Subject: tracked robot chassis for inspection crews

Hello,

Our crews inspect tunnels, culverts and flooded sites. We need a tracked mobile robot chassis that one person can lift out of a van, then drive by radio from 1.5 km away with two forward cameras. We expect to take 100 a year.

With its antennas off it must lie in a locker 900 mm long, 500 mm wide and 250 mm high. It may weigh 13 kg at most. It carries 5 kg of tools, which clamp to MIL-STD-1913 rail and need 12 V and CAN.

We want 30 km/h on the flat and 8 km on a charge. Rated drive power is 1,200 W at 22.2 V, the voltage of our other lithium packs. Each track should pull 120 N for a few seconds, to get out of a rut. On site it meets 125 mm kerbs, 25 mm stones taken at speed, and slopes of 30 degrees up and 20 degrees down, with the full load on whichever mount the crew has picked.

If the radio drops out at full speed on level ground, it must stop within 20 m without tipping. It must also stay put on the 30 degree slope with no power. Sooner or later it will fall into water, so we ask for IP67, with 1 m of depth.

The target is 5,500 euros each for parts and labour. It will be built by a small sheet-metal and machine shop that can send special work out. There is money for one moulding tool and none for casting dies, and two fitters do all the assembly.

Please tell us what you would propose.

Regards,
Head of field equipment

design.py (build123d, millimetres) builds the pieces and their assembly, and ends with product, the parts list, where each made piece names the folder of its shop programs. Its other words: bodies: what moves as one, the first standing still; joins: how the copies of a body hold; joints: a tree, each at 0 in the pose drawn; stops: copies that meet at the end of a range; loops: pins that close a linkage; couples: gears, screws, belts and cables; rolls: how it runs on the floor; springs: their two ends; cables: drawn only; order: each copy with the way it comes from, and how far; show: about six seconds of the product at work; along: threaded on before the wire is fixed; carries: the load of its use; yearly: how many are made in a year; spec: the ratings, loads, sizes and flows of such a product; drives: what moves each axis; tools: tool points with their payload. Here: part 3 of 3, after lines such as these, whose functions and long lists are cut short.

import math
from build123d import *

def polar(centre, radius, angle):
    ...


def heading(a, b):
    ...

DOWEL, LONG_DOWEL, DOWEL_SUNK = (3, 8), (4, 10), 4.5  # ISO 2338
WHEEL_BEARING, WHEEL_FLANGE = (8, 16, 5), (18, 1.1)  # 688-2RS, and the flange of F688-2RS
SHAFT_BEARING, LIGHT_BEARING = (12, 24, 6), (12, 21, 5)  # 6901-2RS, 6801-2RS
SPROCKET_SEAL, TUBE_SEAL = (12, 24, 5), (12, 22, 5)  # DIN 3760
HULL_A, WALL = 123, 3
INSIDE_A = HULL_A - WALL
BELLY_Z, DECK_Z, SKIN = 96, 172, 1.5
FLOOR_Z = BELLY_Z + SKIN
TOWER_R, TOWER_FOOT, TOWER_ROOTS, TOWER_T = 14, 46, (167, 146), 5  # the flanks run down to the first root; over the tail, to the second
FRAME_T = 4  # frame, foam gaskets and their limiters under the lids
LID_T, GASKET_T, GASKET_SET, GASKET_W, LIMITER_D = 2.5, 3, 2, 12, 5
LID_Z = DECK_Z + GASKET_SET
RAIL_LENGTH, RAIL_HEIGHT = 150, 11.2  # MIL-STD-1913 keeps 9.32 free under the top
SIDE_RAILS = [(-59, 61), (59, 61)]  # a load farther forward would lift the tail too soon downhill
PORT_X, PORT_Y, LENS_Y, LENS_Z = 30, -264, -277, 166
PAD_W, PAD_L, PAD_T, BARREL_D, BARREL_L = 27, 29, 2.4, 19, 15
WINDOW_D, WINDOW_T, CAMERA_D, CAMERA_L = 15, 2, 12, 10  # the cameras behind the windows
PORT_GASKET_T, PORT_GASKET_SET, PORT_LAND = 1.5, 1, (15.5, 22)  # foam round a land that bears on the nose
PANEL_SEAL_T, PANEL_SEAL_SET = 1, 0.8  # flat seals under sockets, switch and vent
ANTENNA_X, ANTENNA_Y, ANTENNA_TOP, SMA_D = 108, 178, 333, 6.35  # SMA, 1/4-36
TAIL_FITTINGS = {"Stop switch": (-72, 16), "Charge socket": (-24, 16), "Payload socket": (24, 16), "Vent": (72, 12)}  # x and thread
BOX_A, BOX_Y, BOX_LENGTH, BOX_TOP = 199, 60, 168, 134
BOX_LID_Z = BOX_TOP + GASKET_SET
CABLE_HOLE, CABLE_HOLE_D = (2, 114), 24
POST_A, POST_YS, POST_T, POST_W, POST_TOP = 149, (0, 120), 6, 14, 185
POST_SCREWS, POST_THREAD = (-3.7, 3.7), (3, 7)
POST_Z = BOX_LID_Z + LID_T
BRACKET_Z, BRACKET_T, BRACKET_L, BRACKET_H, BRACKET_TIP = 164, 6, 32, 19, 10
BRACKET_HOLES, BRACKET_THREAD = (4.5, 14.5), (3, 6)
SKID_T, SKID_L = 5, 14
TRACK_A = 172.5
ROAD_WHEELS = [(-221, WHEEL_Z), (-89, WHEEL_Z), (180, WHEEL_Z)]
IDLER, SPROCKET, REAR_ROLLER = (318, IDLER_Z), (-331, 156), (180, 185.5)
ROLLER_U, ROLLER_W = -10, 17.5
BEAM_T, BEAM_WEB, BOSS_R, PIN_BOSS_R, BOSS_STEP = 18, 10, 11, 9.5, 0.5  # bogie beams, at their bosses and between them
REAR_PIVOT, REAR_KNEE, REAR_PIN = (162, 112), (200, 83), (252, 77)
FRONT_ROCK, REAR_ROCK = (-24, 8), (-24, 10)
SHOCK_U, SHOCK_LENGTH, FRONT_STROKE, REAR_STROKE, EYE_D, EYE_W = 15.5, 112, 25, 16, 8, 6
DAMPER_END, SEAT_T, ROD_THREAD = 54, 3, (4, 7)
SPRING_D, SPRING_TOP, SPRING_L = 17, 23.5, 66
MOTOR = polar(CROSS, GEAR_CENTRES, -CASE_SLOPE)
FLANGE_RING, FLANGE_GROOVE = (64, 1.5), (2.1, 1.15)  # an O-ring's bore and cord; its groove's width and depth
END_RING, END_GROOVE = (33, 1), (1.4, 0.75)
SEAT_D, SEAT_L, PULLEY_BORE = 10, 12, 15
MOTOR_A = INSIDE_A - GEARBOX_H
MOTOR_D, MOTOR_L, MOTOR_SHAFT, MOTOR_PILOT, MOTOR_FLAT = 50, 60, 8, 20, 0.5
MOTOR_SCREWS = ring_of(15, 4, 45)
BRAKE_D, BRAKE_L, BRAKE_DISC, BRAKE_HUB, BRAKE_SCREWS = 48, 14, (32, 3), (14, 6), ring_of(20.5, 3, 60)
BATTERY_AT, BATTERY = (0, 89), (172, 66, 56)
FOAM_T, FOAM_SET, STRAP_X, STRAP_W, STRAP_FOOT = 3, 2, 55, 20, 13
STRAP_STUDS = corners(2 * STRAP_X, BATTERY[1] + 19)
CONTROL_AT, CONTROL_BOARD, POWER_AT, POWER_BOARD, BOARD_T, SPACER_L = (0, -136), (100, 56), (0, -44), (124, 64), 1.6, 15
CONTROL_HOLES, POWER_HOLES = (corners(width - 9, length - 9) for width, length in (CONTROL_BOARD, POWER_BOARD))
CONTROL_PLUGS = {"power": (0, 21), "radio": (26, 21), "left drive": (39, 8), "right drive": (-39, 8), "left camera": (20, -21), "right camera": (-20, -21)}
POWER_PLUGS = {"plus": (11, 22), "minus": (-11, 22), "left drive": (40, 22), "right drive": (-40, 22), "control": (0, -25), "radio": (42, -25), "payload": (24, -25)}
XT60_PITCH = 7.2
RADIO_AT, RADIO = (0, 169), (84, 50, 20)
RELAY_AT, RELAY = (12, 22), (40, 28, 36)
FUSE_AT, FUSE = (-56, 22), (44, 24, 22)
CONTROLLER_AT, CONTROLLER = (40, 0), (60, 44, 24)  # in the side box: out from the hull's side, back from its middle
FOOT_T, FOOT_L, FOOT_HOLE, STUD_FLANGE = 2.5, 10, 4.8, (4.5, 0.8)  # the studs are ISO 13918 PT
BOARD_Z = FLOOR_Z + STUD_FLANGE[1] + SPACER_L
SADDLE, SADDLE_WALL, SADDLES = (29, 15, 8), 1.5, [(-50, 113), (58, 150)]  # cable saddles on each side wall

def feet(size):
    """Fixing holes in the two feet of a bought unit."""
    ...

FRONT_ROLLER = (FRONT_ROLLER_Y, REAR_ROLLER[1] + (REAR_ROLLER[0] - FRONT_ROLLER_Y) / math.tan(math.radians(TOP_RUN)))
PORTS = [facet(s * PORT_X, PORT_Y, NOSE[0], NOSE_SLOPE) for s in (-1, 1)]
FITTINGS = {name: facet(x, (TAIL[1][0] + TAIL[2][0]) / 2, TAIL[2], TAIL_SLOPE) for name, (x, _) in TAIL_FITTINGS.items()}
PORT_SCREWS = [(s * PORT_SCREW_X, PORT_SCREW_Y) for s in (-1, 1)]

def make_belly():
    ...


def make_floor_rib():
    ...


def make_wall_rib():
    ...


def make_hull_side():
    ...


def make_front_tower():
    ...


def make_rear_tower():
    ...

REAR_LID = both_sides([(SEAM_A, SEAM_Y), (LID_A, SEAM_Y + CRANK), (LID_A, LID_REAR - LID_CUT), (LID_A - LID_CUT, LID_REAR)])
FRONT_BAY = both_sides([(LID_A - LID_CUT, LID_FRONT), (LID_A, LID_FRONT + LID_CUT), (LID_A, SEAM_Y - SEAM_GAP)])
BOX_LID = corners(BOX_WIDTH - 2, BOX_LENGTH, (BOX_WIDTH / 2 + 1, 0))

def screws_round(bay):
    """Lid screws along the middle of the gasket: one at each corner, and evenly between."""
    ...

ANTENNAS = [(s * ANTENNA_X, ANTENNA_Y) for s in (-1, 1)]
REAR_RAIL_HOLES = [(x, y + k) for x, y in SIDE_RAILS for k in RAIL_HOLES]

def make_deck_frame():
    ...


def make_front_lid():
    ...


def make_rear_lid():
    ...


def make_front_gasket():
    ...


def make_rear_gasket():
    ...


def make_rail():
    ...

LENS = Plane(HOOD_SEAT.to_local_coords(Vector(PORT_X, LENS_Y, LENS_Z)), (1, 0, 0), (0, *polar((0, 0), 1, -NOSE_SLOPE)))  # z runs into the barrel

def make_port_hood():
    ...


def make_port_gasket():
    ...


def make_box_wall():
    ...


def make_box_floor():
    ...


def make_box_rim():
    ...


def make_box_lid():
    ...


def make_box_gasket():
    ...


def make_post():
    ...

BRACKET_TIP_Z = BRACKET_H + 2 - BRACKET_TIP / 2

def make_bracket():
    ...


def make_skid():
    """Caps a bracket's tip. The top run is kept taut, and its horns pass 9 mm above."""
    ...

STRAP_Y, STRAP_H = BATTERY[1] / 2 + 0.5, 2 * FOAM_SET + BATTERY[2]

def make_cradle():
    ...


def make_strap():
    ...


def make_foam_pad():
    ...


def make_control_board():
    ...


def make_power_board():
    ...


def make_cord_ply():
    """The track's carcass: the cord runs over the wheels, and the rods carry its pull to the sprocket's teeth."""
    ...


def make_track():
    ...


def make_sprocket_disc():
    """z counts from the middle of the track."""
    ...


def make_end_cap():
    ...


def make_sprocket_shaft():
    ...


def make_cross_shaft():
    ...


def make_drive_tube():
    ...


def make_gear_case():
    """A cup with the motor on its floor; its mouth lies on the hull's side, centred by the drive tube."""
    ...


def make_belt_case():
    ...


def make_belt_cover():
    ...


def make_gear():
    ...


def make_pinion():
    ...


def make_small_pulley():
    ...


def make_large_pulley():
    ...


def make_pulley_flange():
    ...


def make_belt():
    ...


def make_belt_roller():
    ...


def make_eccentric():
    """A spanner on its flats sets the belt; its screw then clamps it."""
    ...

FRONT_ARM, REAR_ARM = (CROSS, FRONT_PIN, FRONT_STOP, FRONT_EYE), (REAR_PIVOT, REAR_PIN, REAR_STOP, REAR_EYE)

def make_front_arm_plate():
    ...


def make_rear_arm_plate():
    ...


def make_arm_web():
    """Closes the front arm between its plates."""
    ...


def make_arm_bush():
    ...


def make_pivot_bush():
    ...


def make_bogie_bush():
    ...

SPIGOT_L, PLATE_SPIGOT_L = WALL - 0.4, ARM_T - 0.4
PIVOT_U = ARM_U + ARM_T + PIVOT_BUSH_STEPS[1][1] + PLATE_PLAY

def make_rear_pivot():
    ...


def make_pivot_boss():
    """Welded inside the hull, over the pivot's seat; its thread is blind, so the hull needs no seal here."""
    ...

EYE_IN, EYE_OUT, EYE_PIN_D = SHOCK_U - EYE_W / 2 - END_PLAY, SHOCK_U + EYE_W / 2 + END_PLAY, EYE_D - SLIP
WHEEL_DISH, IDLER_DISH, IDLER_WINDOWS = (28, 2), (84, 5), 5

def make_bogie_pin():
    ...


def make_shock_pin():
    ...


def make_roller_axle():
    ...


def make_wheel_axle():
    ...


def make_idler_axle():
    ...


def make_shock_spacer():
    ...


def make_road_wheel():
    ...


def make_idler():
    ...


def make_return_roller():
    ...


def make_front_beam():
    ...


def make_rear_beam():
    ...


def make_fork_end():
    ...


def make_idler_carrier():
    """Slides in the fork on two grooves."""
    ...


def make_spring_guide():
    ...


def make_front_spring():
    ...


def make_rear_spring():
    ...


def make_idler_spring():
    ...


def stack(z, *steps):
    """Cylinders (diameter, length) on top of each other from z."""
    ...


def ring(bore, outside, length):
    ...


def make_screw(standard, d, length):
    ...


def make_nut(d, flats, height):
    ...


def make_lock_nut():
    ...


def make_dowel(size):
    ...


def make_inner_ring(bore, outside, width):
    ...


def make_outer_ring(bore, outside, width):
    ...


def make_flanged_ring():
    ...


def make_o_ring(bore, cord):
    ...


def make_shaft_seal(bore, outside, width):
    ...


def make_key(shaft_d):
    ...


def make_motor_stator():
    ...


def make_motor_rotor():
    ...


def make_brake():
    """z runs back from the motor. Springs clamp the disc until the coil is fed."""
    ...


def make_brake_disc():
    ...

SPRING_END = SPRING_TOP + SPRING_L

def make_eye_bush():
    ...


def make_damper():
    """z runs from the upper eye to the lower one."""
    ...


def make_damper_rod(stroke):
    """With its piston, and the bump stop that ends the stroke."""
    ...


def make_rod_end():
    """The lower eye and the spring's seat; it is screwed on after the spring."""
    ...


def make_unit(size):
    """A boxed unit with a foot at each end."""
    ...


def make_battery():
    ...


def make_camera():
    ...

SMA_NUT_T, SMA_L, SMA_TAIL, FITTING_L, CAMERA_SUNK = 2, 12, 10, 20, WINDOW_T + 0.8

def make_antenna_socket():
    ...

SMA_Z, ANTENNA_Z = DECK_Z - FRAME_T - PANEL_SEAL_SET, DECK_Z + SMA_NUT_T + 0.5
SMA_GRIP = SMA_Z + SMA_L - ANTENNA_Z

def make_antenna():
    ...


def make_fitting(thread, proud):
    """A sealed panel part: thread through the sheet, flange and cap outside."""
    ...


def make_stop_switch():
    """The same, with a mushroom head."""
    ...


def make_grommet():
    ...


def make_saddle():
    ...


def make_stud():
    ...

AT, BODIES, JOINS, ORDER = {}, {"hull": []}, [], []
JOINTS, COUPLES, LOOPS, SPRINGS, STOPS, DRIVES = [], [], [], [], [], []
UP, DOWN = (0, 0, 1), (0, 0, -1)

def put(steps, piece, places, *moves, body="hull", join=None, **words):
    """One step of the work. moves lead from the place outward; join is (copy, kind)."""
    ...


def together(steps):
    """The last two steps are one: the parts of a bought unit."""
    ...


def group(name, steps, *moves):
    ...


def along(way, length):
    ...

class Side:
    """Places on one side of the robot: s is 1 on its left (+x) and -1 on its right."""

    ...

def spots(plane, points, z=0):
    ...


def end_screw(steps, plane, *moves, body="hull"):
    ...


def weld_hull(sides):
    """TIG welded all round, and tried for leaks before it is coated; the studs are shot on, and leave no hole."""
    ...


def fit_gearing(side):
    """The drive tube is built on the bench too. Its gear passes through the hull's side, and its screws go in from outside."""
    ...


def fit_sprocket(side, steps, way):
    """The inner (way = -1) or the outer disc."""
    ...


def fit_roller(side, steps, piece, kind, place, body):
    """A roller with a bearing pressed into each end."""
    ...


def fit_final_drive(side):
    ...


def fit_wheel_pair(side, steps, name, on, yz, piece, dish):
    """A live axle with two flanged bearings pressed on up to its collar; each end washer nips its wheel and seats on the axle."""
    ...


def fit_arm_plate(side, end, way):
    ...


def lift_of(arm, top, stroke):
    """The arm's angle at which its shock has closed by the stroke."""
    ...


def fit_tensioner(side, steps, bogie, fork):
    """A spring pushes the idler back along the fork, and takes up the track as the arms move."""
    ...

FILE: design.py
def fit_suspension(side, end):
    front, outward = end == "front", side.by(90)
    arm, top, stroke, rock = (FRONT_ARM, FRONT_ROLLER, FRONT_STROKE, FRONT_ROCK) if front else (REAR_ARM, REAR_ROLLER, REAR_STROKE, REAR_ROCK)
    lift = lift_of(arm, top, stroke)
    swing = side.hinge(f"{end} arm", "hull", TRACK_A, arm[0], range=[0, lift])
    # A bogie's stops hold at any lift; a level floor leaves it room to rock only with its arm lifted
    bogie, steps = side.hinge(f"{end} bogie", f"{end} arm", TRACK_A, arm[1], range=list(rock), after={swing: 12}), []
    rocker = put(steps, f"{end.title()} beam", side.flat(TRACK_A - BEAM_T / 2, BEAM_T, arm[1]), body=bogie)
    for way in (-1, 1):
        put(steps, "Bogie bush", side.out(TRACK_A + way * 0.5, arm[1], 0, way), side.by(way * 30), body=bogie, join=(rocker, "press"))
    for k in (0, 1) if front else (2,):
        fit_wheel_pair(side, steps, f"road wheel {k + 1}", f"{end} bogie", ROAD_WHEELS[k], "Road wheel", WHEEL_DISH)
    if not front:
        fit_tensioner(side, steps, bogie, rocker)
    group(bogie, steps, outward)
    STOPS.extend({"joint": bogie, "at": limit, "between": [rocker, side.pins[end][1]]} for limit in rock)

    # the return roller, and the shock that hangs on its axle
    roller, steps = side.hinge(f"{end} roller", "hull", TRACK_A, top), []
    side.wheels[roller] = [fit_roller(side, steps, "Return roller", "Roller bearing", side.out(TRACK_A + ROLLER_U, top), roller)]
    group(roller, steps, outward)
    put(ORDER, "Shock spacer", side.out(TRACK_A + ROLLER_U + ROLLER_W, top), outward)
    a, down, steps = TRACK_A + SHOCK_U, (0, *polar((0, 0), 1, heading(top, arm[3]))), []
    lean = round(heading(top, polar(arm[0], math.dist(arm[0], arm[3]), heading(arm[0], arm[3]) + lift)) - heading(top, arm[3]), 1)
    line, damper, rod = Plane(side.point(a, top), (1, 0, 0), down), side.hinge(f"{end} damper", "hull", a, top, range=[0, lean]), f"{side.name} {end} rod"
    unit = [put(steps, f"{end.title()} damper", line, body=damper), put(steps, f"{end.title()} damper rod", line, body=rod)]
    together(steps)
    spring = put(steps, f"{end.title()} spring", line.offset(SPRING_TOP), along(down, 100))
    seat = put(steps, "Rod end", line, along(down, 30), body=rod)
    for centre, holder, body in ((top, unit[0], damper), (arm[3], seat, rod)):
        put(steps, "Eye bush", side.out(a - EYE_W / 2, centre), side.by(20), body=body, join=(holder, "press"))
    next(joint for joint in JOINTS if joint["name"] == swing)["holds_by"] = [spring, seat]
    group(f"{side.name} {end} shock", steps, outward)
    end_screw(ORDER, side.out(TRACK_A + EYE_OUT, top), outward)
    JOINTS.append({"name": rod, "type": "slide", "on": damper, "moves": rod, "at": list(line.offset(DAMPER_END).origin), "axis": list(down), "range": [-stroke, 0]})
    LOOPS.append({"between": [rod, swing], "at": side.point(a, arm[3]), "axis": [1, 0, 0]})
    SPRINGS.append({"copy": spring, "from": [damper, list(line.offset(SPRING_TOP).origin)], "to": [rod, list(line.offset(SPRING_END).origin)]})
    STOPS.extend({"joint": swing, "at": limit, "between": unit} for limit in (0, lift))
    fit_arm_plate(side, end, 1)


def fit_running_gear(side):
    side.wheels, side.pins, outward = {}, {}, side.by(40)
    put(ORDER, "Rear pivot", side.out(HULL_A - SPIGOT_L, REAR_PIVOT), outward)
    for end, top in (("front", FRONT_ROLLER), ("rear", REAR_ROLLER)):
        put(ORDER, "Roller axle", side.out(HULL_A - SPIGOT_L, top), outward)
        put(ORDER, "Sunk screw M6x20", side.out(INSIDE_A - TOWER_T, top, 0, -1), side.by(-30), along(UP, 40))
        fit_arm_plate(side, end, -1)
    fit_final_drive(side)
    for end in ("front", "rear"):
        fit_suspension(side, end)
    put(ORDER, "Washer M6", side.out(TRACK_A + PIVOT_U, REAR_PIVOT), outward)
    put(ORDER, "Cap screw M6x90", side.out(TRACK_A + PIVOT_U + 1.6, REAR_PIVOT), side.by(100))


def fit_track(side):
    # The band comes with its ply moulded in, and is worked over the wheels with the front arm pressed up and the idler pressed in
    ply = put(ORDER, "Cord ply", side.flat(TRACK_A, 0), in_place="wound")
    track = put(ORDER, "Track", side.flat(TRACK_A, 0), join=(ply, "overmould"), in_place="wound")
    side.discs.append(fit_sprocket(side, ORDER, 1))
    for body, wheels in side.wheels.items():
        COUPLES.extend({"follows": body, "drive": f"{side.name} sprocket", "between": list(pair), "belt": track} for pair in zip(wheels, side.discs))


def fit_unit(piece, size, plane, *moves):
    put(ORDER, piece, plane, *moves)
    put(ORDER, "Plain washer M3", spots(plane, feet(size), FOOT_T), *moves)
    put(ORDER, "Lock nut M3", spots(plane, feet(size), FOOT_T + 0.5), *moves)


def lay_gasket(piece, bay, plane, *moves):
    put(ORDER, piece, plane, *moves)
    put(ORDER, "Limiter", spots(plane, screws_round(bay)), *moves)


def close(bay, plane, *moves):
    put(ORDER, "Lid screw", spots(plane, screws_round(bay), LID_T), *moves)


def fit_side_box(side):
    clear, steps = (along(UP, 12), side.by(120)), []
    put(ORDER, "Grommet", side.out(INSIDE_A, CABLE_HOLE), side.by(-20), along(UP, 120))
    fit_unit("Motor controller", CONTROLLER, Plane((side.s * (HULL_A + CONTROLLER_AT[0]), BOX_Y + CONTROLLER_AT[1], FLOOR_Z), (0, 1, 0), UP), along(UP, 130))
    lay_gasket("Box gasket", BOX_LID, side.box.offset(BOX_TOP), *clear)
    seat = side.box.offset(BOX_LID_Z)
    put(steps, "Box lid", seat)
    for y in POST_YS:
        post = Plane((side.s * POST_A, y, POST_Z), (0, side.s, 0), (side.s, 0, 0))
        put(steps, "Post", post, along(UP, 30))
        under = [Plane((side.s * (POST_A + POST_T / 2), y + k, BOX_LID_Z), z_dir=DOWN) for k in POST_SCREWS]
        put(steps, "Sealing washer M3", under, along(DOWN, 20))
        put(steps, "Button screw M3x8", [plane.offset(0.5) for plane in under], along(DOWN, 20))
        put(steps, "Bracket", Plane((side.s * (POST_A + POST_T), y + side.s * BRACKET_T / 2, BRACKET_Z), (side.s, 0, 0), (0, -side.s, 0)), side.by(60))
        put(steps, "Button screw M3x10", [side.out(POST_A, (y, BRACKET_Z + h), 0, -1) for h in BRACKET_HOLES], side.by(-40))
        tip = side.out(POST_A + POST_T + BRACKET_L, (y, BRACKET_Z + BRACKET_TIP_Z))
        put(steps, "Skid", tip, side.by(30))
        put(steps, "Sunk screw M3x10", tip.offset(SKID_T), side.by(30))
    group(f"{side.name} box lid", steps, *clear)
    close(BOX_LID, seat, *clear)


def fit_inside():
    lift = along(UP, 130)
    for port in PORTS:
        steps, seat = [], port.offset(PORT_GASKET_SET)
        lens = Plane(seat.location * LENS.location)
        put(ORDER, "Port gasket", port, along(port.z_dir, 40))
        hood = put(steps, "Port hood", seat)
        put(steps, "Camera", lens.offset(CAMERA_SUNK), along(lens.z_dir, -40), join=(hood, "glue"))
        put(steps, "Window", lens.offset(0.5), along(lens.z_dir, -40), join=(hood, "glue"))
        group(f"port {hood[-1]}", steps, along(port.z_dir, 40))
        put(ORDER, "Sealing washer M2", spots(seat, PORT_SCREWS, PAD_T), along(port.z_dir, 40))
        put(ORDER, "Tapping screw", spots(seat, PORT_SCREWS, PAD_T + 0.3), along(port.z_dir, 40))
    for name, plane in FITTINGS.items():
        put(ORDER, f"Panel seal M{TAIL_FITTINGS[name][1]}", plane, along(plane.z_dir, 50))
        put(ORDER, name, plane.offset(PANEL_SEAL_SET), along(plane.z_dir, 50))
        put(ORDER, f"Panel nut M{TAIL_FITTINGS[name][1]}", Plane(plane.offset(-SKIN).origin, (1, 0, 0), -plane.z_dir), along(plane.z_dir, -25), (0, -90, 0), lift)


def fit_electrics():
    lift = along(UP, 130)
    for x, y in ANTENNAS:
        under = along(DOWN, 16), (-x / 2, -70, 0), lift
        put(ORDER, "Antenna seal", Pos(x, y, DECK_Z - FRAME_T - PANEL_SEAL_T), *under)
        put(ORDER, "Antenna socket", Pos(x, y, SMA_Z), *under)
        put(ORDER, "Antenna nut", Pos(x, y, DECK_Z), along(UP, 50))
    for side in SIDES:
        put(ORDER, "Cable saddle", [Plane(side.point(INSIDE_A - SADDLE[0] / 2, yz), side.by(-1), (0, 1, 0)) for yz in SADDLES], side.by(-40), lift, join=(side.wall, "glue"))
    fit_unit("Radio", RADIO, Plane((*RADIO_AT, FLOOR_Z)), along(UP, 14), (0, -70, 0), lift)
    fit_unit("Main relay", RELAY, Plane((*RELAY_AT, FLOOR_Z)), lift)
    fit_unit("Fuse holder", FUSE, Plane((*FUSE_AT, FLOOR_Z)), lift)
    for piece, centre, holes in (("Control board", CONTROL_AT, CONTROL_HOLES), ("Power board", POWER_AT, POWER_HOLES)):
        seat = Plane((*centre, BOARD_Z))
        put(ORDER, "Spacer M3x15", spots(seat, holes, -SPACER_L), lift)
        put(ORDER, piece, seat, lift)
        put(ORDER, "Button screw M3x6", spots(seat, holes, BOARD_T), lift)
    floor, pads = Plane((*BATTERY_AT, FLOOR_Z)), [(s * STRAP_X, 0) for s in (-1, 1)]
    cradle = put(ORDER, "Cradle", floor, lift)
    put(ORDER, "Foam pad", spots(floor, pads, SKIN), lift, join=(cradle, "glue"))
    put(ORDER, "Battery", floor.offset(SKIN + FOAM_SET), lift)
    for place in spots(floor, pads, SKIN):
        steps = []
        strap = put(steps, "Strap", place)
        put(steps, "Foam pad", place * Pos(0, 0, STRAP_H - FOAM_T), along(DOWN, 70), join=(strap, "glue"))
        group(f"strap {strap[-1]}", steps, lift)
    put(ORDER, "Lock nut M3", spots(floor, STRAP_STUDS, 2 * SKIN), lift)


def close_deck():
    lift, deck, under, steps = along(UP, 70), Plane((0, 0, LID_Z)), Plane((0, 0, LID_Z), (1, 0, 0), DOWN), []
    lay_gasket("Rear gasket", REAR_LID, Plane.XY.offset(DECK_Z), lift)
    put(steps, "Rear lid", deck)
    put(steps, "Rail", spots(deck, SIDE_RAILS, LID_T), lift)
    put(steps, "Sealing washer M4", spots(under, [(x, -y) for x, y in REAR_RAIL_HOLES]), along(DOWN, 20))
    put(steps, "Button screw M4x8", spots(under, [(x, -y) for x, y in REAR_RAIL_HOLES], 0.8), along(DOWN, 20))
    group("rear lid", steps, lift)
    close(REAR_LID, deck, lift)
    lay_gasket("Front gasket", FRONT_BAY, Plane.XY.offset(DECK_Z), lift)
    put(ORDER, "Front lid", deck, lift)
    close(FRONT_BAY, deck, lift)
    put(ORDER, "Antenna", [Pos(x, y, ANTENNA_Z) for x, y in ANTENNAS], lift)


SIDES = [Side("left", 1), Side("right", -1)]
weld_hull(SIDES)
fit_inside()
for one in SIDES:
    fit_gearing(one)
    fit_running_gear(one)
    fit_side_box(one)
    fit_track(one)
fit_electrics()
close_deck()


# ---- Wiring
def lead(d, colour, *points):
    """A cable along straights, with a bend of over three diameters at each corner."""
    points = [Vector(point) for point in points]
    ways = [(b - a).normalized() for a, b in zip(points, points[1:])]
    through = [(points[0], ways[0])]
    for corner, before, after in zip(points[1:], ways, ways[1:]):
        back = 3.3 * d * math.tan(math.radians(before.get_angle(after)) / 2)
        through += [(corner - before * back, before), (corner + after * back, after)]
    return {"d": d, "finish": f"{colour} rubber", "through": [["hull", list(point), list(way)] for point, way in through + [(points[-1], ways[-1])]]}


def plug(board_at, plugs, name, height, dx=0):
    """Down from that height into a socket of a board."""
    x, y = board_at[0] + plugs[name][0] + dx, board_at[1] + plugs[name][1]
    return [(x, y, height), (x, y, BOARD_Z + BOARD_T)]


def from_tail(name, dx=0):
    return [FITTINGS[name].from_local_coords((dx, 0, PANEL_SEAL_SET - depth)) for depth in (FITTING_L, FITTING_L + 10)]


MAIN_LEAD, DRIVE_LEAD, THIN_LEAD = 6.3, 4.5, 1.8  # silicone wire of 8, 12 and 20 AWG

def side_leads(side):
    """The eight leads of a controller lie in three rows through the grommet."""
    s, (y, z), face, row, found = side.s, CABLE_HOLE, BOX_Y + CONTROLLER_AT[1] - CONTROLLER[0] / 2, 4.6, []
    out = lambda a, dy, dz, turn: [(s * a, face, z + dz), (s * a, y + dy, z + dz), (s * turn, y + dy, z + dz)]
    shell = lambda a, d=MOTOR_D: [(s * a, MOTOR[0] + d / 2 + dy, MOTOR[1]) for dy in (20, 0)]
    brake = MOTOR_A - MOTOR_L - BRAKE_L / 2
    for k, colour in enumerate(("blue", "yellow", "orange")):
        found.append(lead(DRIVE_LEAD, colour, *out(176 - 6 * k, 5 * k - 5, 0, 106 - 5 * k), (s * (106 - 5 * k), -90, z), *shell(74 - 7 * k)))
    found.append(lead(3.4, "black", *out(154, -4, -row, 106), (s * 106, -90, z - row), *shell(84)))
    found.append(lead(THIN_LEAD, "black", *out(149, 0, -row, 101), (s * 101, -100, z - row), (s * 90, -170, 104), (s * (brake + 3), -170, 104), (s * (brake + 3), -170, MOTOR[1]), shell(brake + 3, BRAKE_D)[1]))
    found.append(lead(3, "grey", *out(144, 4, -row, 96), (s * 96, -62, z - row), (s * 84, -78, z - row), (s * 66, -104, 140), *plug(CONTROL_AT, CONTROL_PLUGS, f"{side.name} drive", 140)))
    for colour, dy, a in (("red", -2.4, 154), ("black", 2.4, 148)):
        found.append(lead(DRIVE_LEAD, colour, *out(a, dy, row, 100), (s * 76, y + dy, 146 + dy), *plug(POWER_AT, POWER_PLUGS, f"{side.name} drive", 146 + dy, (-1 if colour == "black" else 1) * XT60_PITCH / 2)))
    coil_face = RELAY_AT[1] - RELAY[1] / 2
    found.append(lead(THIN_LEAD, "orange", (2 + s, coil_face, 126), (2 + s, -6, 126), (2 + s, -6, 150), (2 + s, -172, 150), (s * (brake - 3), -172, MOTOR[1]), shell(brake - 3, BRAKE_D)[1]))
    back, high = LENS_Y + CAMERA_SUNK + CAMERA_L, LENS_Z - 4.5
    found.append(lead(2, "black", (s * PORT_X, back, high), (s * PORT_X, back + 25, high), *plug(CONTROL_AT, CONTROL_PLUGS, f"{side.name} camera", high)))
    found.append(lead(2.5, "black", (s * ANTENNA_X, ANTENNA_Y, SMA_Z - SMA_TAIL), (s * ANTENNA_X, ANTENNA_Y, 110), (s * RADIO[0] / 2, ANTENNA_Y, 110)))
    return found


def hull_leads():
    pack_front, pack_back = BATTERY_AT[1] - BATTERY[1] / 2, BATTERY_AT[1] + BATTERY[1] / 2
    (fx, fy), (rx, ry), fuse_top, relay_top, high = FUSE_AT, RELAY_AT, FLOOR_Z + FUSE[2], FLOOR_Z + RELAY[2], SADDLES[1][1]
    along_wall = lambda x, end=-10: [(x, 140, high), (x, end, high)]
    return [
        lead(MAIN_LEAD, "red", (fx - 14, pack_front, 142), (fx - 14, fy, 142), (fx - 14, fy, fuse_top)),
        lead(MAIN_LEAD, "red", (fx + 14, fy, fuse_top), (fx + 14, fy, 156), (rx - 10, ry, 156), (rx - 10, ry, relay_top)),
        lead(MAIN_LEAD, "red", (rx + 10, ry, relay_top), (rx + 10, ry, 156), *plug(POWER_AT, POWER_PLUGS, "plus", 156)),
        lead(MAIN_LEAD, "black", (POWER_PLUGS["minus"][0], pack_front, 142), *plug(POWER_AT, POWER_PLUGS, "minus", 142)),
        lead(THIN_LEAD, "red", *from_tail("Stop switch", -2), *along_wall(-108, 44), (-100, fy + 8, 112), (fx - FUSE[0] / 2, fy + 8, 112)),
        lead(THIN_LEAD, "orange", *from_tail("Stop switch", 2), *along_wall(-102, 46), (rx - 6, 46, high), (rx - 6, 46, 122), (rx - 6, ry + RELAY[1] / 2, 122)),
        lead(THIN_LEAD, "black", (rx + 6, ry + RELAY[1] / 2, 122), (rx + 6, pack_front, 122)),
        lead(4, "black", *from_tail("Charge socket"), (-24, 175, 128), (0, 145, 142), (0, pack_back, 142)),
        lead(4, "grey", *from_tail("Payload socket"), (24, 175, 130), *along_wall(96), *plug(POWER_AT, POWER_PLUGS, "payload", high)),
        lead(3, "red", (RADIO[0] / 2, 152, 110), (85, 152, 110), *along_wall(102), *plug(POWER_AT, POWER_PLUGS, "radio", high)),
        lead(3, "grey", (RADIO[0] / 2, 156, 110), (92, 156, 110), *along_wall(108), *plug(CONTROL_AT, CONTROL_PLUGS, "radio", high)),
        lead(3.4, "grey", *plug(POWER_AT, POWER_PLUGS, "control", 140)[::-1], *plug(CONTROL_AT, CONTROL_PLUGS, "power", 140)),
    ]


def copies(piece, part):
    return [place * part for place in AT[piece]]


if __name__ == "__main__":
    assembly = Compound(children=[
        *copies("Belly", make_belly()),  # Belly
        *copies("Floor rib", make_floor_rib()),  # Floor rib
        *copies("Hull side", make_hull_side()),  # Hull side
        *copies("Wall rib", make_wall_rib()),  # Wall rib
        *copies("Front tower", make_front_tower()),  # Front tower
        *copies("Rear tower", make_rear_tower()),  # Rear tower
        *copies("Pivot boss", make_pivot_boss()),  # Pivot boss
        *copies("Deck frame", make_deck_frame()),  # Deck frame
        *copies("Front lid", make_front_lid()),  # Front lid
        *copies("Rear lid", make_rear_lid()),  # Rear lid
        *copies("Front gasket", make_front_gasket()),  # Front gasket
        *copies("Rear gasket", make_rear_gasket()),  # Rear gasket
        *copies("Rail", make_rail()),  # Rail
        *copies("Port hood", make_port_hood()),  # Port hood
        *copies("Port gasket", make_port_gasket()),  # Port gasket
        *copies("Box wall", make_box_wall()),  # Box wall
        *copies("Box floor", make_box_floor()),  # Box floor
        *copies("Box rim", make_box_rim()),  # Box rim
        *copies("Box lid", make_box_lid()),  # Box lid
        *copies("Box gasket", make_box_gasket()),  # Box gasket
        *copies("Post", make_post()),  # Post
        *copies("Bracket", make_bracket()),  # Bracket
        *copies("Skid", make_skid()),  # Skid
        *copies("Cradle", make_cradle()),  # Cradle
        *copies("Strap", make_strap()),  # Strap
        *copies("Foam pad", make_foam_pad()),  # Foam pad
        *copies("Control board", make_control_board()),  # Control board
        *copies("Power board", make_power_board()),  # Power board
        *copies("Track", make_track()),  # Track
        *copies("Sprocket disc", make_sprocket_disc()),  # Sprocket disc
        *copies("End cap", make_end_cap()),  # End cap
        *copies("Sprocket shaft", make_sprocket_shaft()),  # Sprocket shaft
        *copies("Cross shaft", make_cross_shaft()),  # Cross shaft
        *copies("Drive tube", make_drive_tube()),  # Drive tube
        *copies("Gear case", make_gear_case()),  # Gear case
        *copies("Belt case", make_belt_case()),  # Belt case
        *copies("Belt cover", make_belt_cover()),  # Belt cover
        *copies("Gear", make_gear()),  # Gear
        *copies("Pinion", make_pinion()),  # Pinion
        *copies("Small pulley", make_small_pulley()),  # Small pulley
        *copies("Large pulley", make_large_pulley()),  # Large pulley
        *copies("Belt roller", make_belt_roller()),  # Belt roller
        *copies("Eccentric", make_eccentric()),  # Eccentric
        *copies("Pulley flange", make_pulley_flange()),  # Pulley flange
        *copies("Front arm plate", make_front_arm_plate()),  # Front arm plate
        *copies("Rear arm plate", make_rear_arm_plate()),  # Rear arm plate
        *copies("Arm web", make_arm_web()),  # Arm web
        *copies("Arm bush", make_arm_bush()),  # Arm bush
        *copies("Pivot bush", make_pivot_bush()),  # Pivot bush
        *copies("Bogie bush", make_bogie_bush()),  # Bogie bush
        *copies("Rear pivot", make_rear_pivot()),  # Rear pivot
        *copies("Bogie pin", make_bogie_pin()),  # Bogie pin
        *copies("Shock pin", make_shock_pin()),  # Shock pin
        *copies("Roller axle", make_roller_axle()),  # Roller axle
        *copies("Wheel axle", make_wheel_axle()),  # Wheel axle
        *copies("Idler axle", make_idler_axle()),  # Idler axle
        *copies("Shock spacer", make_shock_spacer()),  # Shock spacer
        *copies("Road wheel", make_road_wheel()),  # Road wheel
        *copies("Idler", make_idler()),  # Idler
        *copies("Return roller", make_return_roller()),  # Return roller
        *copies("Front beam", make_front_beam()),  # Front beam
        *copies("Rear beam", make_rear_beam()),  # Rear beam
        *copies("Idler carrier", make_idler_carrier()),  # Idler carrier
        *copies("Fork end", make_fork_end()),  # Fork end
        *copies("Spring guide", make_spring_guide()),  # Spring guide
        *copies("Front spring", make_front_spring()),  # Front spring
        *copies("Rear spring", make_rear_spring()),  # Rear spring
        *copies("Idler spring", make_idler_spring()),  # Idler spring
        *copies("Button screw M3x6", make_screw("ISO7380", 3, 6)),  # Button screw M3x6
        *copies("Button screw M3x8", make_screw("ISO7380", 3, 8)),  # Button screw M3x8
        *copies("Button screw M3x10", make_screw("ISO7380", 3, 10)),  # Button screw M3x10
        *copies("Button screw M3x12", make_screw("ISO7380", 3, 12)),  # Button screw M3x12
        *copies("Button screw M4x8", make_screw("ISO7380", 4, 8)),  # Button screw M4x8
        *copies("Sunk screw M3x10", make_screw("ISO10642", 3, 10)),  # Sunk screw M3x10
        *copies("Sunk screw M3x25", make_screw("ISO10642", 3, 25)),  # Sunk screw M3x25
        *copies("Sunk screw M4x12", make_screw("ISO10642", 4, 12)),  # Sunk screw M4x12
        *copies("Sunk screw M4x30", make_screw("ISO10642", 4, 30)),  # Sunk screw M4x30
        *copies("Sunk screw M6x20", make_screw("ISO10642", 6, 20)),  # Sunk screw M6x20
        *copies("Cap screw M3x20", make_screw("ISO4762", 3, 20)),  # Cap screw M3x20
        *copies("Cap screw M6x90", make_screw("ISO4762", 6, 90)),  # Cap screw M6x90
        *copies("Flange screw", make_screw("ISO7380", 4, 16)),  # Flange screw
        *copies("Set screw M3x3", make_screw("ISO4026", 3, 3)),  # Set screw M3x3
        *copies("Tapping screw", make_screw("TAPPING", 2.2, 7)),  # Tapping screw
        *copies("Lid screw", make_screw("ISO10642", 3, 8)),  # Lid screw
        *copies("Weld stud M3x8", make_stud()),  # Weld stud M3x8
        *copies("Lock nut M3", make_lock_nut()),  # Lock nut M3
        *copies("Dowel", make_dowel(DOWEL)),  # Dowel
        *copies("Long dowel", make_dowel(LONG_DOWEL)),  # Long dowel
        *copies("Limiter", ring(3.2, LIMITER_D, GASKET_SET)),  # Limiter
        *copies("Plain washer M3", ring(3.2, 7, 0.5)),  # Plain washer M3
        *copies("Cord ply", make_cord_ply()),  # Cord ply
        *copies("Wheel bearing inner ring", make_inner_ring(*WHEEL_BEARING)),  # Wheel bearing inner ring
        *copies("Wheel bearing outer ring", make_flanged_ring()),  # Wheel bearing outer ring
        *copies("Washer M3", ring(3.2, 9, 0.8)),  # Washer M3
        *copies("Washer M4", ring(4.3, 12, 1)),  # Washer M4
        *copies("Washer M6", ring(6.4, 18, 1.6)),  # Washer M6
        *copies("Sealing washer M2", ring(2.2, 5, 0.3)),  # Sealing washer M2
        *copies("Sealing washer M3", ring(3.2, 7, 0.5)),  # Sealing washer M3
        *copies("Sealing washer M4", ring(4.3, 9, 0.8)),  # Sealing washer M4
        *copies("Spacer M3x15", make_nut(3, 5.5, SPACER_L)),  # Spacer M3x15
        *copies("Roller bearing inner ring", make_inner_ring(*LIGHT_BEARING)),  # Roller bearing inner ring
        *copies("Roller bearing outer ring", make_outer_ring(*LIGHT_BEARING)),  # Roller bearing outer ring
        *copies("Light bearing inner ring", make_inner_ring(*LIGHT_BEARING)),  # Light bearing inner ring
        *copies("Light bearing outer ring", make_outer_ring(*LIGHT_BEARING)),  # Light bearing outer ring
        *copies("Shaft bearing inner ring", make_inner_ring(*SHAFT_BEARING)),  # Shaft bearing inner ring
        *copies("Shaft bearing outer ring", make_outer_ring(*SHAFT_BEARING)),  # Shaft bearing outer ring
        *copies("Tube seal", make_shaft_seal(*TUBE_SEAL)),  # Tube seal
        *copies("Sprocket seal", make_shaft_seal(*SPROCKET_SEAL)),  # Sprocket seal
        *copies("Flange O-ring", make_o_ring(*FLANGE_RING)),  # Flange O-ring
        *copies("Case O-ring", make_o_ring(*END_RING)),  # Case O-ring
        *copies("Key 3x3x10", make_key(SEAT_D)),  # Key 3x3x10
        *copies("Key 5x5x10", make_key(PULLEY_BORE)),  # Key 5x5x10
        *copies("Belt", make_belt()),  # Belt
        *copies("Motor stator", make_motor_stator()),  # Motor stator
        *copies("Motor rotor", make_motor_rotor()),  # Motor rotor
        *copies("Brake", make_brake()),  # Brake
        *copies("Brake disc", make_brake_disc()),  # Brake disc
        *copies("Front damper", make_damper()),  # Front damper
        *copies("Front damper rod", make_damper_rod(FRONT_STROKE)),  # Front damper rod
        *copies("Rear damper", make_damper()),  # Rear damper
        *copies("Rear damper rod", make_damper_rod(REAR_STROKE)),  # Rear damper rod
        *copies("Rod end", make_rod_end()),  # Rod end
        *copies("Eye bush", make_eye_bush()),  # Eye bush
        *copies("Battery", make_battery()),  # Battery
        *copies("Motor controller", make_unit(CONTROLLER)),  # Motor controller
        *copies("Radio", make_unit(RADIO)),  # Radio
        *copies("Main relay", make_unit(RELAY)),  # Main relay
        *copies("Fuse holder", make_unit(FUSE)),  # Fuse holder
        *copies("Camera", make_camera()),  # Camera
        *copies("Window", stack(0, (WINDOW_D, WINDOW_T))),  # Window
        *copies("Antenna", make_antenna()),  # Antenna
        *copies("Antenna socket", make_antenna_socket()),  # Antenna socket
        *copies("Antenna nut", make_nut(SMA_D, 8, SMA_NUT_T)),  # Antenna nut
        *copies("Stop switch", make_stop_switch()),  # Stop switch
        *copies("Charge socket", make_fitting(16, 7)),  # Charge socket
        *copies("Payload socket", make_fitting(16, 7)),  # Payload socket
        *copies("Vent", make_fitting(12, 3)),  # Vent
        *copies("Panel seal M16", ring(16, 21, PANEL_SEAL_T)),  # Panel seal M16
        *copies("Panel seal M12", ring(12, 17, PANEL_SEAL_T)),  # Panel seal M12
        *copies("Antenna seal", ring(6.4, 9, PANEL_SEAL_T)),  # Antenna seal
        *copies("Panel nut M16", make_nut(16, 19, 3)),  # Panel nut M16
        *copies("Panel nut M12", make_nut(12, 15, 3)),  # Panel nut M12
        *copies("Cable saddle", make_saddle()),  # Cable saddle
        *copies("Grommet", make_grommet()),  # Grommet
    ])

ALU, SHEET, STRONG, STAINLESS = "aluminium 6061-T6", "aluminium 5052-H32", "aluminium 7075-T6", "stainless steel 303"
GEAR_STEEL, SPRING_STEEL, POM, EPDM = "alloy steel 42CrMo4", "spring steel", "acetal (POM)", "rubber EPDM"
HULL_PAINT, BLACK, PLASTIC, RUBBER, BRIGHT, BLACK_STEEL = "#343a37 paint", "black anodised", "black plastic", "black rubber", "stainless steel", "blackened steel"
FOAM, BLACK_FOAM = "foam", "black foam"  # closed-cell EPDM
MOTOR_NAME = "sensored brushless motor 50 x 60, 420 rpm/V, 22.2 V 600 W, 30 A rated, 60 A peak, Hall sensors, rear shaft"
BRAKE_NAME = "spring-applied brake 48 x 14, 0.6 N m, released by 24 V 7 W, 10000 rpm"
STAINLESS_NAME = "ball bearing S6801-2RS, 12 x 21 x 5, stainless"
FLANGED_NAME = "flanged ball bearing F688-2RS, 8 x 16 x 5, stainless"


def made(folder, material, finish):
    return {"folder": folder, "material": material, "finish": finish}


def bought(name, material, finish, grams, *threads):
    return {"bought": name, "material": material, "finish": finish, "grams": grams, **({"threads": list(threads)} if threads else {})}


def thread(male, d, pitch, start, end, at=(0, 0)):
    return {"male": male, "d": d, "pitch": pitch, "from": [*at, start], "to": [*at, end]}


def pose(front, rear, take_up):
    """Arms lifted by these angles, with the bogies level and the idlers sprung back to keep the tracks taut."""
    moves = {"front arm": front, "front bogie": -front, "rear arm": rear, "rear bogie": -rear, "tensioner": take_up}
    return {f"{side.name} {joint}": value for side in SIDES for joint, value in moves.items()}


product = {
    "name": "Tracked mobile robot chassis",
    "yearly": 100,
    "pieces": {
        "Belly": made("belly", SHEET, HULL_PAINT),
        "Floor rib": made("floor_rib", SHEET, HULL_PAINT),
        "Hull side": made("hull_side", SHEET, HULL_PAINT),
        "Wall rib": made("wall_rib", SHEET, HULL_PAINT),
        "Front tower": made("front_tower", SHEET, HULL_PAINT),
        "Rear tower": made("rear_tower", SHEET, HULL_PAINT),
        "Pivot boss": made("pivot_boss", ALU, HULL_PAINT),
        "Deck frame": made("deck_frame", SHEET, HULL_PAINT),
        "Front lid": made("front_lid", SHEET, HULL_PAINT),
        "Rear lid": made("rear_lid", SHEET, HULL_PAINT),
        "Front gasket": made("front_gasket", FOAM, BLACK_FOAM),
        "Rear gasket": made("rear_gasket", FOAM, BLACK_FOAM),
        "Rail": made("rail", ALU, BLACK),
        "Port hood": made("port_hood", "PA12", HULL_PAINT),
        "Port gasket": made("port_gasket", FOAM, BLACK_FOAM),
        "Box wall": made("box_wall", SHEET, HULL_PAINT),
        "Box floor": made("box_floor", SHEET, HULL_PAINT),
        "Box rim": made("box_rim", SHEET, HULL_PAINT),
        "Box lid": made("box_lid", SHEET, HULL_PAINT),
        "Box gasket": made("box_gasket", FOAM, BLACK_FOAM),
        "Post": made("post", ALU, BLACK),
        "Bracket": made("bracket", ALU, "#a8962a paint"),
        "Skid": made("skid", POM, PLASTIC),
        "Cradle": made("cradle", SHEET, "aluminium"),
        "Strap": made("strap", SHEET, "aluminium"),
        "Foam pad": made("foam_pad", FOAM, BLACK_FOAM),
        "Control board": made("control_board", "FR4", "green plastic"),
        "Power board": made("power_board", "FR4", "green plastic"),
        "Track": made("track", "rubber NR", "#131515 rubber"),
        "Sprocket disc": made("sprocket_disc", ALU, BLACK),
        "End cap": made("end_cap", ALU, "aluminium"),
        "Sprocket shaft": made("sprocket_shaft", STAINLESS, "stainless steel"),
        "Cross shaft": made("cross_shaft", STAINLESS, "stainless steel"),
        "Drive tube": made("drive_tube", ALU, BLACK),
        "Gear case": made("gear_case", ALU, "aluminium"),
        "Belt case": made("belt_case", ALU, BLACK),
        "Belt cover": made("belt_cover", ALU, BLACK),
        "Gear": made("gear", GEAR_STEEL, "blackened steel"),
        "Pinion": made("pinion", GEAR_STEEL, "blackened steel"),
        "Small pulley": made("small_pulley", ALU, BLACK),
        "Large pulley": made("large_pulley", ALU, BLACK),
        "Belt roller": made("belt_roller", ALU, BLACK),
        "Eccentric": made("eccentric", STRONG, "aluminium"),
        "Pulley flange": made("pulley_flange", "stainless steel 304", "stainless steel"),
        "Front arm plate": made("front_arm_plate", ALU, BLACK),
        "Rear arm plate": made("rear_arm_plate", ALU, BLACK),
        "Arm web": made("arm_web", ALU, BLACK),
        "Arm bush": made("arm_bush", POM, PLASTIC),
        "Pivot bush": made("pivot_bush", POM, PLASTIC),
        "Bogie bush": made("bogie_bush", POM, PLASTIC),
        "Rear pivot": made("rear_pivot", STRONG, BLACK),
        "Bogie pin": made("bogie_pin", STRONG, BLACK),
        "Shock pin": made("shock_pin", STRONG, BLACK),
        "Roller axle": made("roller_axle", STRONG, BLACK),
        "Wheel axle": made("wheel_axle", STRONG, "aluminium"),
        "Idler axle": made("idler_axle", STRONG, "aluminium"),
        "Shock spacer": made("shock_spacer", POM, PLASTIC),
        "Road wheel": made("road_wheel", POM, PLASTIC),
        "Idler": made("idler", POM, PLASTIC),
        "Return roller": made("return_roller", POM, PLASTIC),
        "Front beam": made("front_beam", ALU, BLACK),
        "Rear beam": made("rear_beam", ALU, BLACK),
        "Idler carrier": made("idler_carrier", POM, PLASTIC),
        "Fork end": made("fork_end", ALU, BLACK),
        "Spring guide": made("spring_guide", POM, PLASTIC),
        "Front spring": made("front_spring", SPRING_STEEL, "zinc steel"),
        "Rear spring": made("rear_spring", SPRING_STEEL, "zinc steel"),
        "Idler spring": made("idler_spring", SPRING_STEEL, "zinc steel"),
        "Button screw M3x6": {"bought": "ISO7380 M3x6", "finish": BRIGHT},
        "Button screw M3x8": {"bought": "ISO7380 M3x8", "finish": BRIGHT},
        "Button screw M3x10": {"bought": "ISO7380 M3x10", "finish": BRIGHT},
        "Button screw M3x12": {"bought": "ISO7380 M3x12", "finish": BRIGHT},
        "Button screw M4x8": {"bought": "ISO7380 M4x8", "finish": BRIGHT},
        "Sunk screw M3x10": {"bought": "ISO10642 M3x10", "finish": BLACK_STEEL},
        "Sunk screw M3x25": {"bought": "ISO10642 M3x25", "finish": BLACK_STEEL},
        "Sunk screw M4x12": {"bought": "ISO10642 M4x12", "finish": BLACK_STEEL},
        "Sunk screw M4x30": {"bought": "ISO10642 M4x30", "finish": BLACK_STEEL},
        "Sunk screw M6x20": {"bought": "ISO10642 M6x20", "finish": BLACK_STEEL},
        "Cap screw M3x20": {"bought": "ISO4762 M3x20", "finish": BRIGHT},
        "Cap screw M6x90": {"bought": "ISO4762 M6x90", "finish": BLACK_STEEL},
        "Flange screw": bought("self-sealing button screw M4 x 16 with an O-ring under its head, A2", "stainless steel 304", BLACK_STEEL, 1.9, thread(True, 4, 0.7, 0, -16)),
        "Set screw M3x3": {"bought": "ISO4026 M3x3", "finish": BRIGHT},
        "Tapping screw": {"bought": "TAPPING 2.2x7", "finish": BRIGHT},
        "Lid screw": bought("self-sealing countersunk screw M3 x 8 with an O-ring under its head, A2", "stainless steel 304", BLACK_STEEL, 0.5, thread(True, 3, 0.5, -1.86, -8)),
        "Weld stud M3x8": bought("weld stud ISO 13918 PT M3 x 8, AlMg3", SHEET, "aluminium", 0.15, thread(True, 3, 0.5, STUD_FLANGE[1], 8)),
        "Lock nut M3": {"bought": "ISO10511 M3", "finish": BRIGHT},
        "Dowel": {"bought": "ISO2338 3x8", "finish": BRIGHT},
        "Long dowel": {"bought": "ISO2338 4x10", "finish": BRIGHT},
        "Limiter": bought("spacer 5 x 3.2 x 2", ALU, "aluminium", 0.06),
        "Plain washer M3": {"bought": "ISO7089 M3", "finish": BRIGHT},
        "Cord ply": bought("endless aramid cord ply 1690 x 55 x 0.8, rubber dipped, with 40 glass-fibre cross rods 4 x 75", "fabric", "black fabric", 163),
        "Wheel bearing inner ring": bought(FLANGED_NAME, "stainless steel 420", BRIGHT, 1.4),
        "Wheel bearing outer ring": bought(FLANGED_NAME, "stainless steel 420", BRIGHT, 3),
        "Washer M3": bought("wide washer ISO 7093 M3, A2", "stainless steel 304", BRIGHT, 0.35),
        "Washer M4": bought("wide washer ISO 7093 M4, A2", "stainless steel 304", BRIGHT, 0.8),
        "Washer M6": bought("wide washer ISO 7093 M6, A2", "stainless steel 304", BLACK_STEEL, 2.8),
        "Sealing washer M2": {"bought": "NYLON M2"},
        "Sealing washer M3": {"bought": "NYLON M3"},
        "Sealing washer M4": {"bought": "NYLON M4"},
        "Spacer M3x15": bought("hexagon spacer M3 x 15, tapped through", "brass C360", "brass", 2.4, thread(False, 3, 0.5, 0, SPACER_L)),
        "Roller bearing inner ring": bought(STAINLESS_NAME, "stainless steel 420", BRIGHT, 2.1),
        "Roller bearing outer ring": bought(STAINLESS_NAME, "stainless steel 420", BRIGHT, 3.9),
        "Light bearing inner ring": {"bought": "BEARING 6801", "finish": BRIGHT},
        "Light bearing outer ring": {"bought": "BEARING 6801", "finish": BRIGHT},
        "Shaft bearing inner ring": {"bought": "BEARING 6901", "finish": BRIGHT},
        "Shaft bearing outer ring": {"bought": "BEARING 6901", "finish": BRIGHT},
        "Tube seal": bought("double-lip shaft seal 12 x 22 x 5, NBR", "rubber NBR", RUBBER, 2.5),
        "Sprocket seal": bought("double-lip shaft seal 12 x 24 x 5, NBR, stainless spring", "rubber NBR", RUBBER, 3),
        "Flange O-ring": {"bought": "ORING 64x1.5"},
        "Case O-ring": {"bought": "ORING 33x1"},
        "Key 3x3x10": bought("parallel key DIN 6885 A 3 x 3 x 10, stainless", "stainless steel 304", BRIGHT, 0.7),
        "Key 5x5x10": bought("parallel key DIN 6885 A 5 x 5 x 10, stainless", "stainless steel 304", BRIGHT, 1.8),
        "Belt": bought("toothed belt HTD 325-5M-15", "rubber CR", RUBBER, 19),
        "Motor stator": bought(MOTOR_NAME, ALU, "black paint", 290, *[thread(False, 4, 0.7, 0, -7, at) for at in MOTOR_SCREWS], *[thread(False, 3, 0.5, -MOTOR_L, 7 - MOTOR_L, at) for at in BRAKE_SCREWS]),
        "Motor rotor": bought(MOTOR_NAME, "steel C45", "steel", 115),
        "Brake": bought(BRAKE_NAME, "steel C45", "steel", 110),
        "Brake disc": bought(BRAKE_NAME, "steel C45", "steel", 10),
        "Front damper": bought(f"oil damper for a coil-over shock, {SHOCK_LENGTH} mm between 10 mm eyes, {FRONT_STROKE} mm stroke", ALU, "aluminium", 17),
        "Front damper rod": bought(f"oil damper for a coil-over shock, {SHOCK_LENGTH} mm between 10 mm eyes, {FRONT_STROKE} mm stroke", "stainless steel 304", BLACK_STEEL, 6, thread(True, 4, 0.7, SPRING_END, SPRING_END + ROD_THREAD[1])),
        "Rear damper": bought(f"oil damper for a coil-over shock, {SHOCK_LENGTH} mm between 10 mm eyes, {REAR_STROKE} mm stroke", ALU, "aluminium", 17),
        "Rear damper rod": bought(f"oil damper for a coil-over shock, {SHOCK_LENGTH} mm between 10 mm eyes, {REAR_STROKE} mm stroke", "stainless steel 304", BLACK_STEEL, 6, thread(True, 4, 0.7, SPRING_END, SPRING_END + ROD_THREAD[1])),
        "Rod end": bought("rod end M4 with spring seat and 10 mm eye, for the damper", ALU, BLACK, 3.5, thread(False, 4, 0.7, SPRING_END, SPRING_END + ROD_THREAD[1] + 2)),
        "Eye bush": bought("polymer plain bush ISO 3547, 8 x 10 x 6, self-lubricating", "PA6", PLASTIC, 0.25),
        "Battery": bought("lithium-ion battery pack 6S 22.2 V 10 Ah, 80 A lasting and 150 A peak, in a hard case, with protection board (BMS), thermistor, AS150 plugs and charging socket", "ABS", "blue plastic", 1250),
        "Motor controller": bought("brushless motor controller 24 V 60 A, CAN, Hall inputs, deceleration ramp, brake output with standstill delay, overvoltage cut-off, in an aluminium case", ALU, "red paint", 105),
        "Radio": bought("command and video radio 12 V 6 W, 2 km", ALU, "aluminium", 110),
        "Main relay": bought("power relay 120 A, 500 A inrush, coil 24 V 2.4 W with suppressor", "PBT-GF30", PLASTIC, 70),
        "Fuse holder": bought("fuse block 32 V, with a 100 A slow main fuse and a 2 A auxiliary fuse", "PA6-GF30", PLASTIC, 42),
        "Camera": bought("miniature camera module 5 V 0.6 W, 12 mm", "ABS", "#8a2040 plastic", 3),
        "Window": bought("coated glass window 15 x 2", "glass", "#6e2447 glass", 0.9),
        "Antenna": bought("whip antenna 160 mm, SMA", "TPE", PLASTIC, 11, thread(False, SMA_D, 0.706, 0, SMA_GRIP)),
        "Antenna socket": bought("sealed SMA bulkhead socket", "brass C360", "brass", 5, thread(True, SMA_D, 0.706, 1, SMA_L)),
        "Antenna nut": bought("SMA panel nut 1/4-36", "brass C360", BLACK_STEEL, 0.4, thread(False, SMA_D, 0.706, 0, SMA_NUT_T)),
        "Stop switch": bought("latching stop switch 16 mm with mushroom head, IP68, 24 V 2 A", "stainless steel 304", "red plastic", 20, thread(True, 16, 1, -12, 0)),
        "Charge socket": bought("charging socket M16 with cap, IP68, 30 V 10 A", "PA6", PLASTIC, 12, thread(True, 16, 1, -12, 0)),
        "Payload socket": bought("payload socket M16 with cap, IP68, 12 V and CAN", "PA6", PLASTIC, 12, thread(True, 16, 1, -12, 0)),
        "Vent": bought("membrane vent M12, IP68", "PA6", PLASTIC, 4, thread(True, 12, 1, -12, 0)),
        "Panel seal M16": bought("flat seal 16 x 21 x 1, EPDM", EPDM, RUBBER, 0.2),
        "Panel seal M12": bought("flat seal 12 x 17 x 1, EPDM", EPDM, RUBBER, 0.2),
        "Antenna seal": bought("flat seal 6.4 x 9 x 1, EPDM", EPDM, RUBBER, 0.05),
        "Panel nut M16": bought("panel nut M16 x 1", "brass C360", "nickel", 3, thread(False, 16, 1, 0, 3)),
        "Panel nut M12": bought("panel nut M12 x 1", "brass C360", "nickel", 2, thread(False, 12, 1, 0, 3)),
        "Cable saddle": bought("self-adhesive cable saddle", "PA6", "white plastic", 1.2),
        "Grommet": bought("grommet for a 24 mm hole in 3 mm plate", EPDM, RUBBER, 3),
    },
    "bodies": BODIES,
    "joins": JOINS,
    "joints": JOINTS,
    "stops": STOPS,
    "loops": LOOPS,
    "couples": COUPLES,
    "springs": SPRINGS,
    "drives": DRIVES,
    "tools": [{"on": "Rail-2", "at": [59, 56, LID_Z + LID_T + RAIL_HEIGHT], "payload_kg": 5}],
    "carries": [{"on": ["Rail-1", "Rail-2"], "newtons": 50}],
    # 22.2 V, 60 A rated and 120 A peak: pack > 100 A slow fuse > 120 A relay > bolted terminals of the power board, in 8 AWG.
    # From there 30 A rated and 60 A peak to each controller, by an XT60 plug and 12 AWG.
    # Each controller drives its motor by three phase wires, reads its Hall sensors, and brakes it electrically into the pack.
    # Stop: fuse block's 2 A way > stop switch > relay coil and both brake coils; the open switch cuts both drives, and the brakes close.
    # The controllers ease into a stop over 0.5 s and slow it by 2.5 m/s2 at most, also when the radio is lost, so the tail stays down.
    # With the nose more than 5 degrees down, by the tilt sensor at steady speed, the limits are 2 m/s and 0.4 m/s2.
    # Each brake coil returns through its controller's brake output, which opens to park once the motor stands, and at 26 V:
    # if the pack is full or cut off, the controller stops feeding back there and the brake takes over.
    # 12 V, 2 A from the power board: radio, payload socket. 5 V, 1 A: control board, and from there both cameras.
    # 3.3 V on the control board: processor and tilt sensor. CAN joins it to the controllers and the payload socket.
    # The lamp on each board is for service, with the lids off.
    # The camera leads and the radio's signal lead end in JST PH plugs, the boards' other small leads in JST XH: like plugs have like pins.
    # The plugs at the leads' ends (AS150, ring lugs, XT60, JST, SMA) are not drawn
    # The radio takes commands and video by one lead, and feeds the antennas by coax. The charge socket feeds the pack's BMS.
    "cables": [*hull_leads(), *side_leads(SIDES[0]), *side_leads(SIDES[1])],
    "rolls": {"along": [0, -1, 0], "wheels": [[f"{side.name} sprocket", side.discs[1]] for side in SIDES]},
    "order": ORDER,
    "show": [
        {"move": {"roll": 500}, "seconds": 1.5},
        {"move": {"roll": 650, **pose(13, 0, 7.5)}, "seconds": 0.8},
        {"move": {"roll": 800, **pose(0, 6, -0.4)}, "seconds": 0.8},
        {"move": {"roll": 950, **pose(0, 0, 0)}, "seconds": 0.8},
        {"move": {"roll": 0}, "seconds": 2},
    ],
    "spec": {"size": [770, 420, None], "grams": 11700, "volts": 22.2, "watts": 1200, "ip": 67, "loads": [{"joint": f"{side.name} sprocket", "newton_metres": 7.5} for side in SIDES]},
}
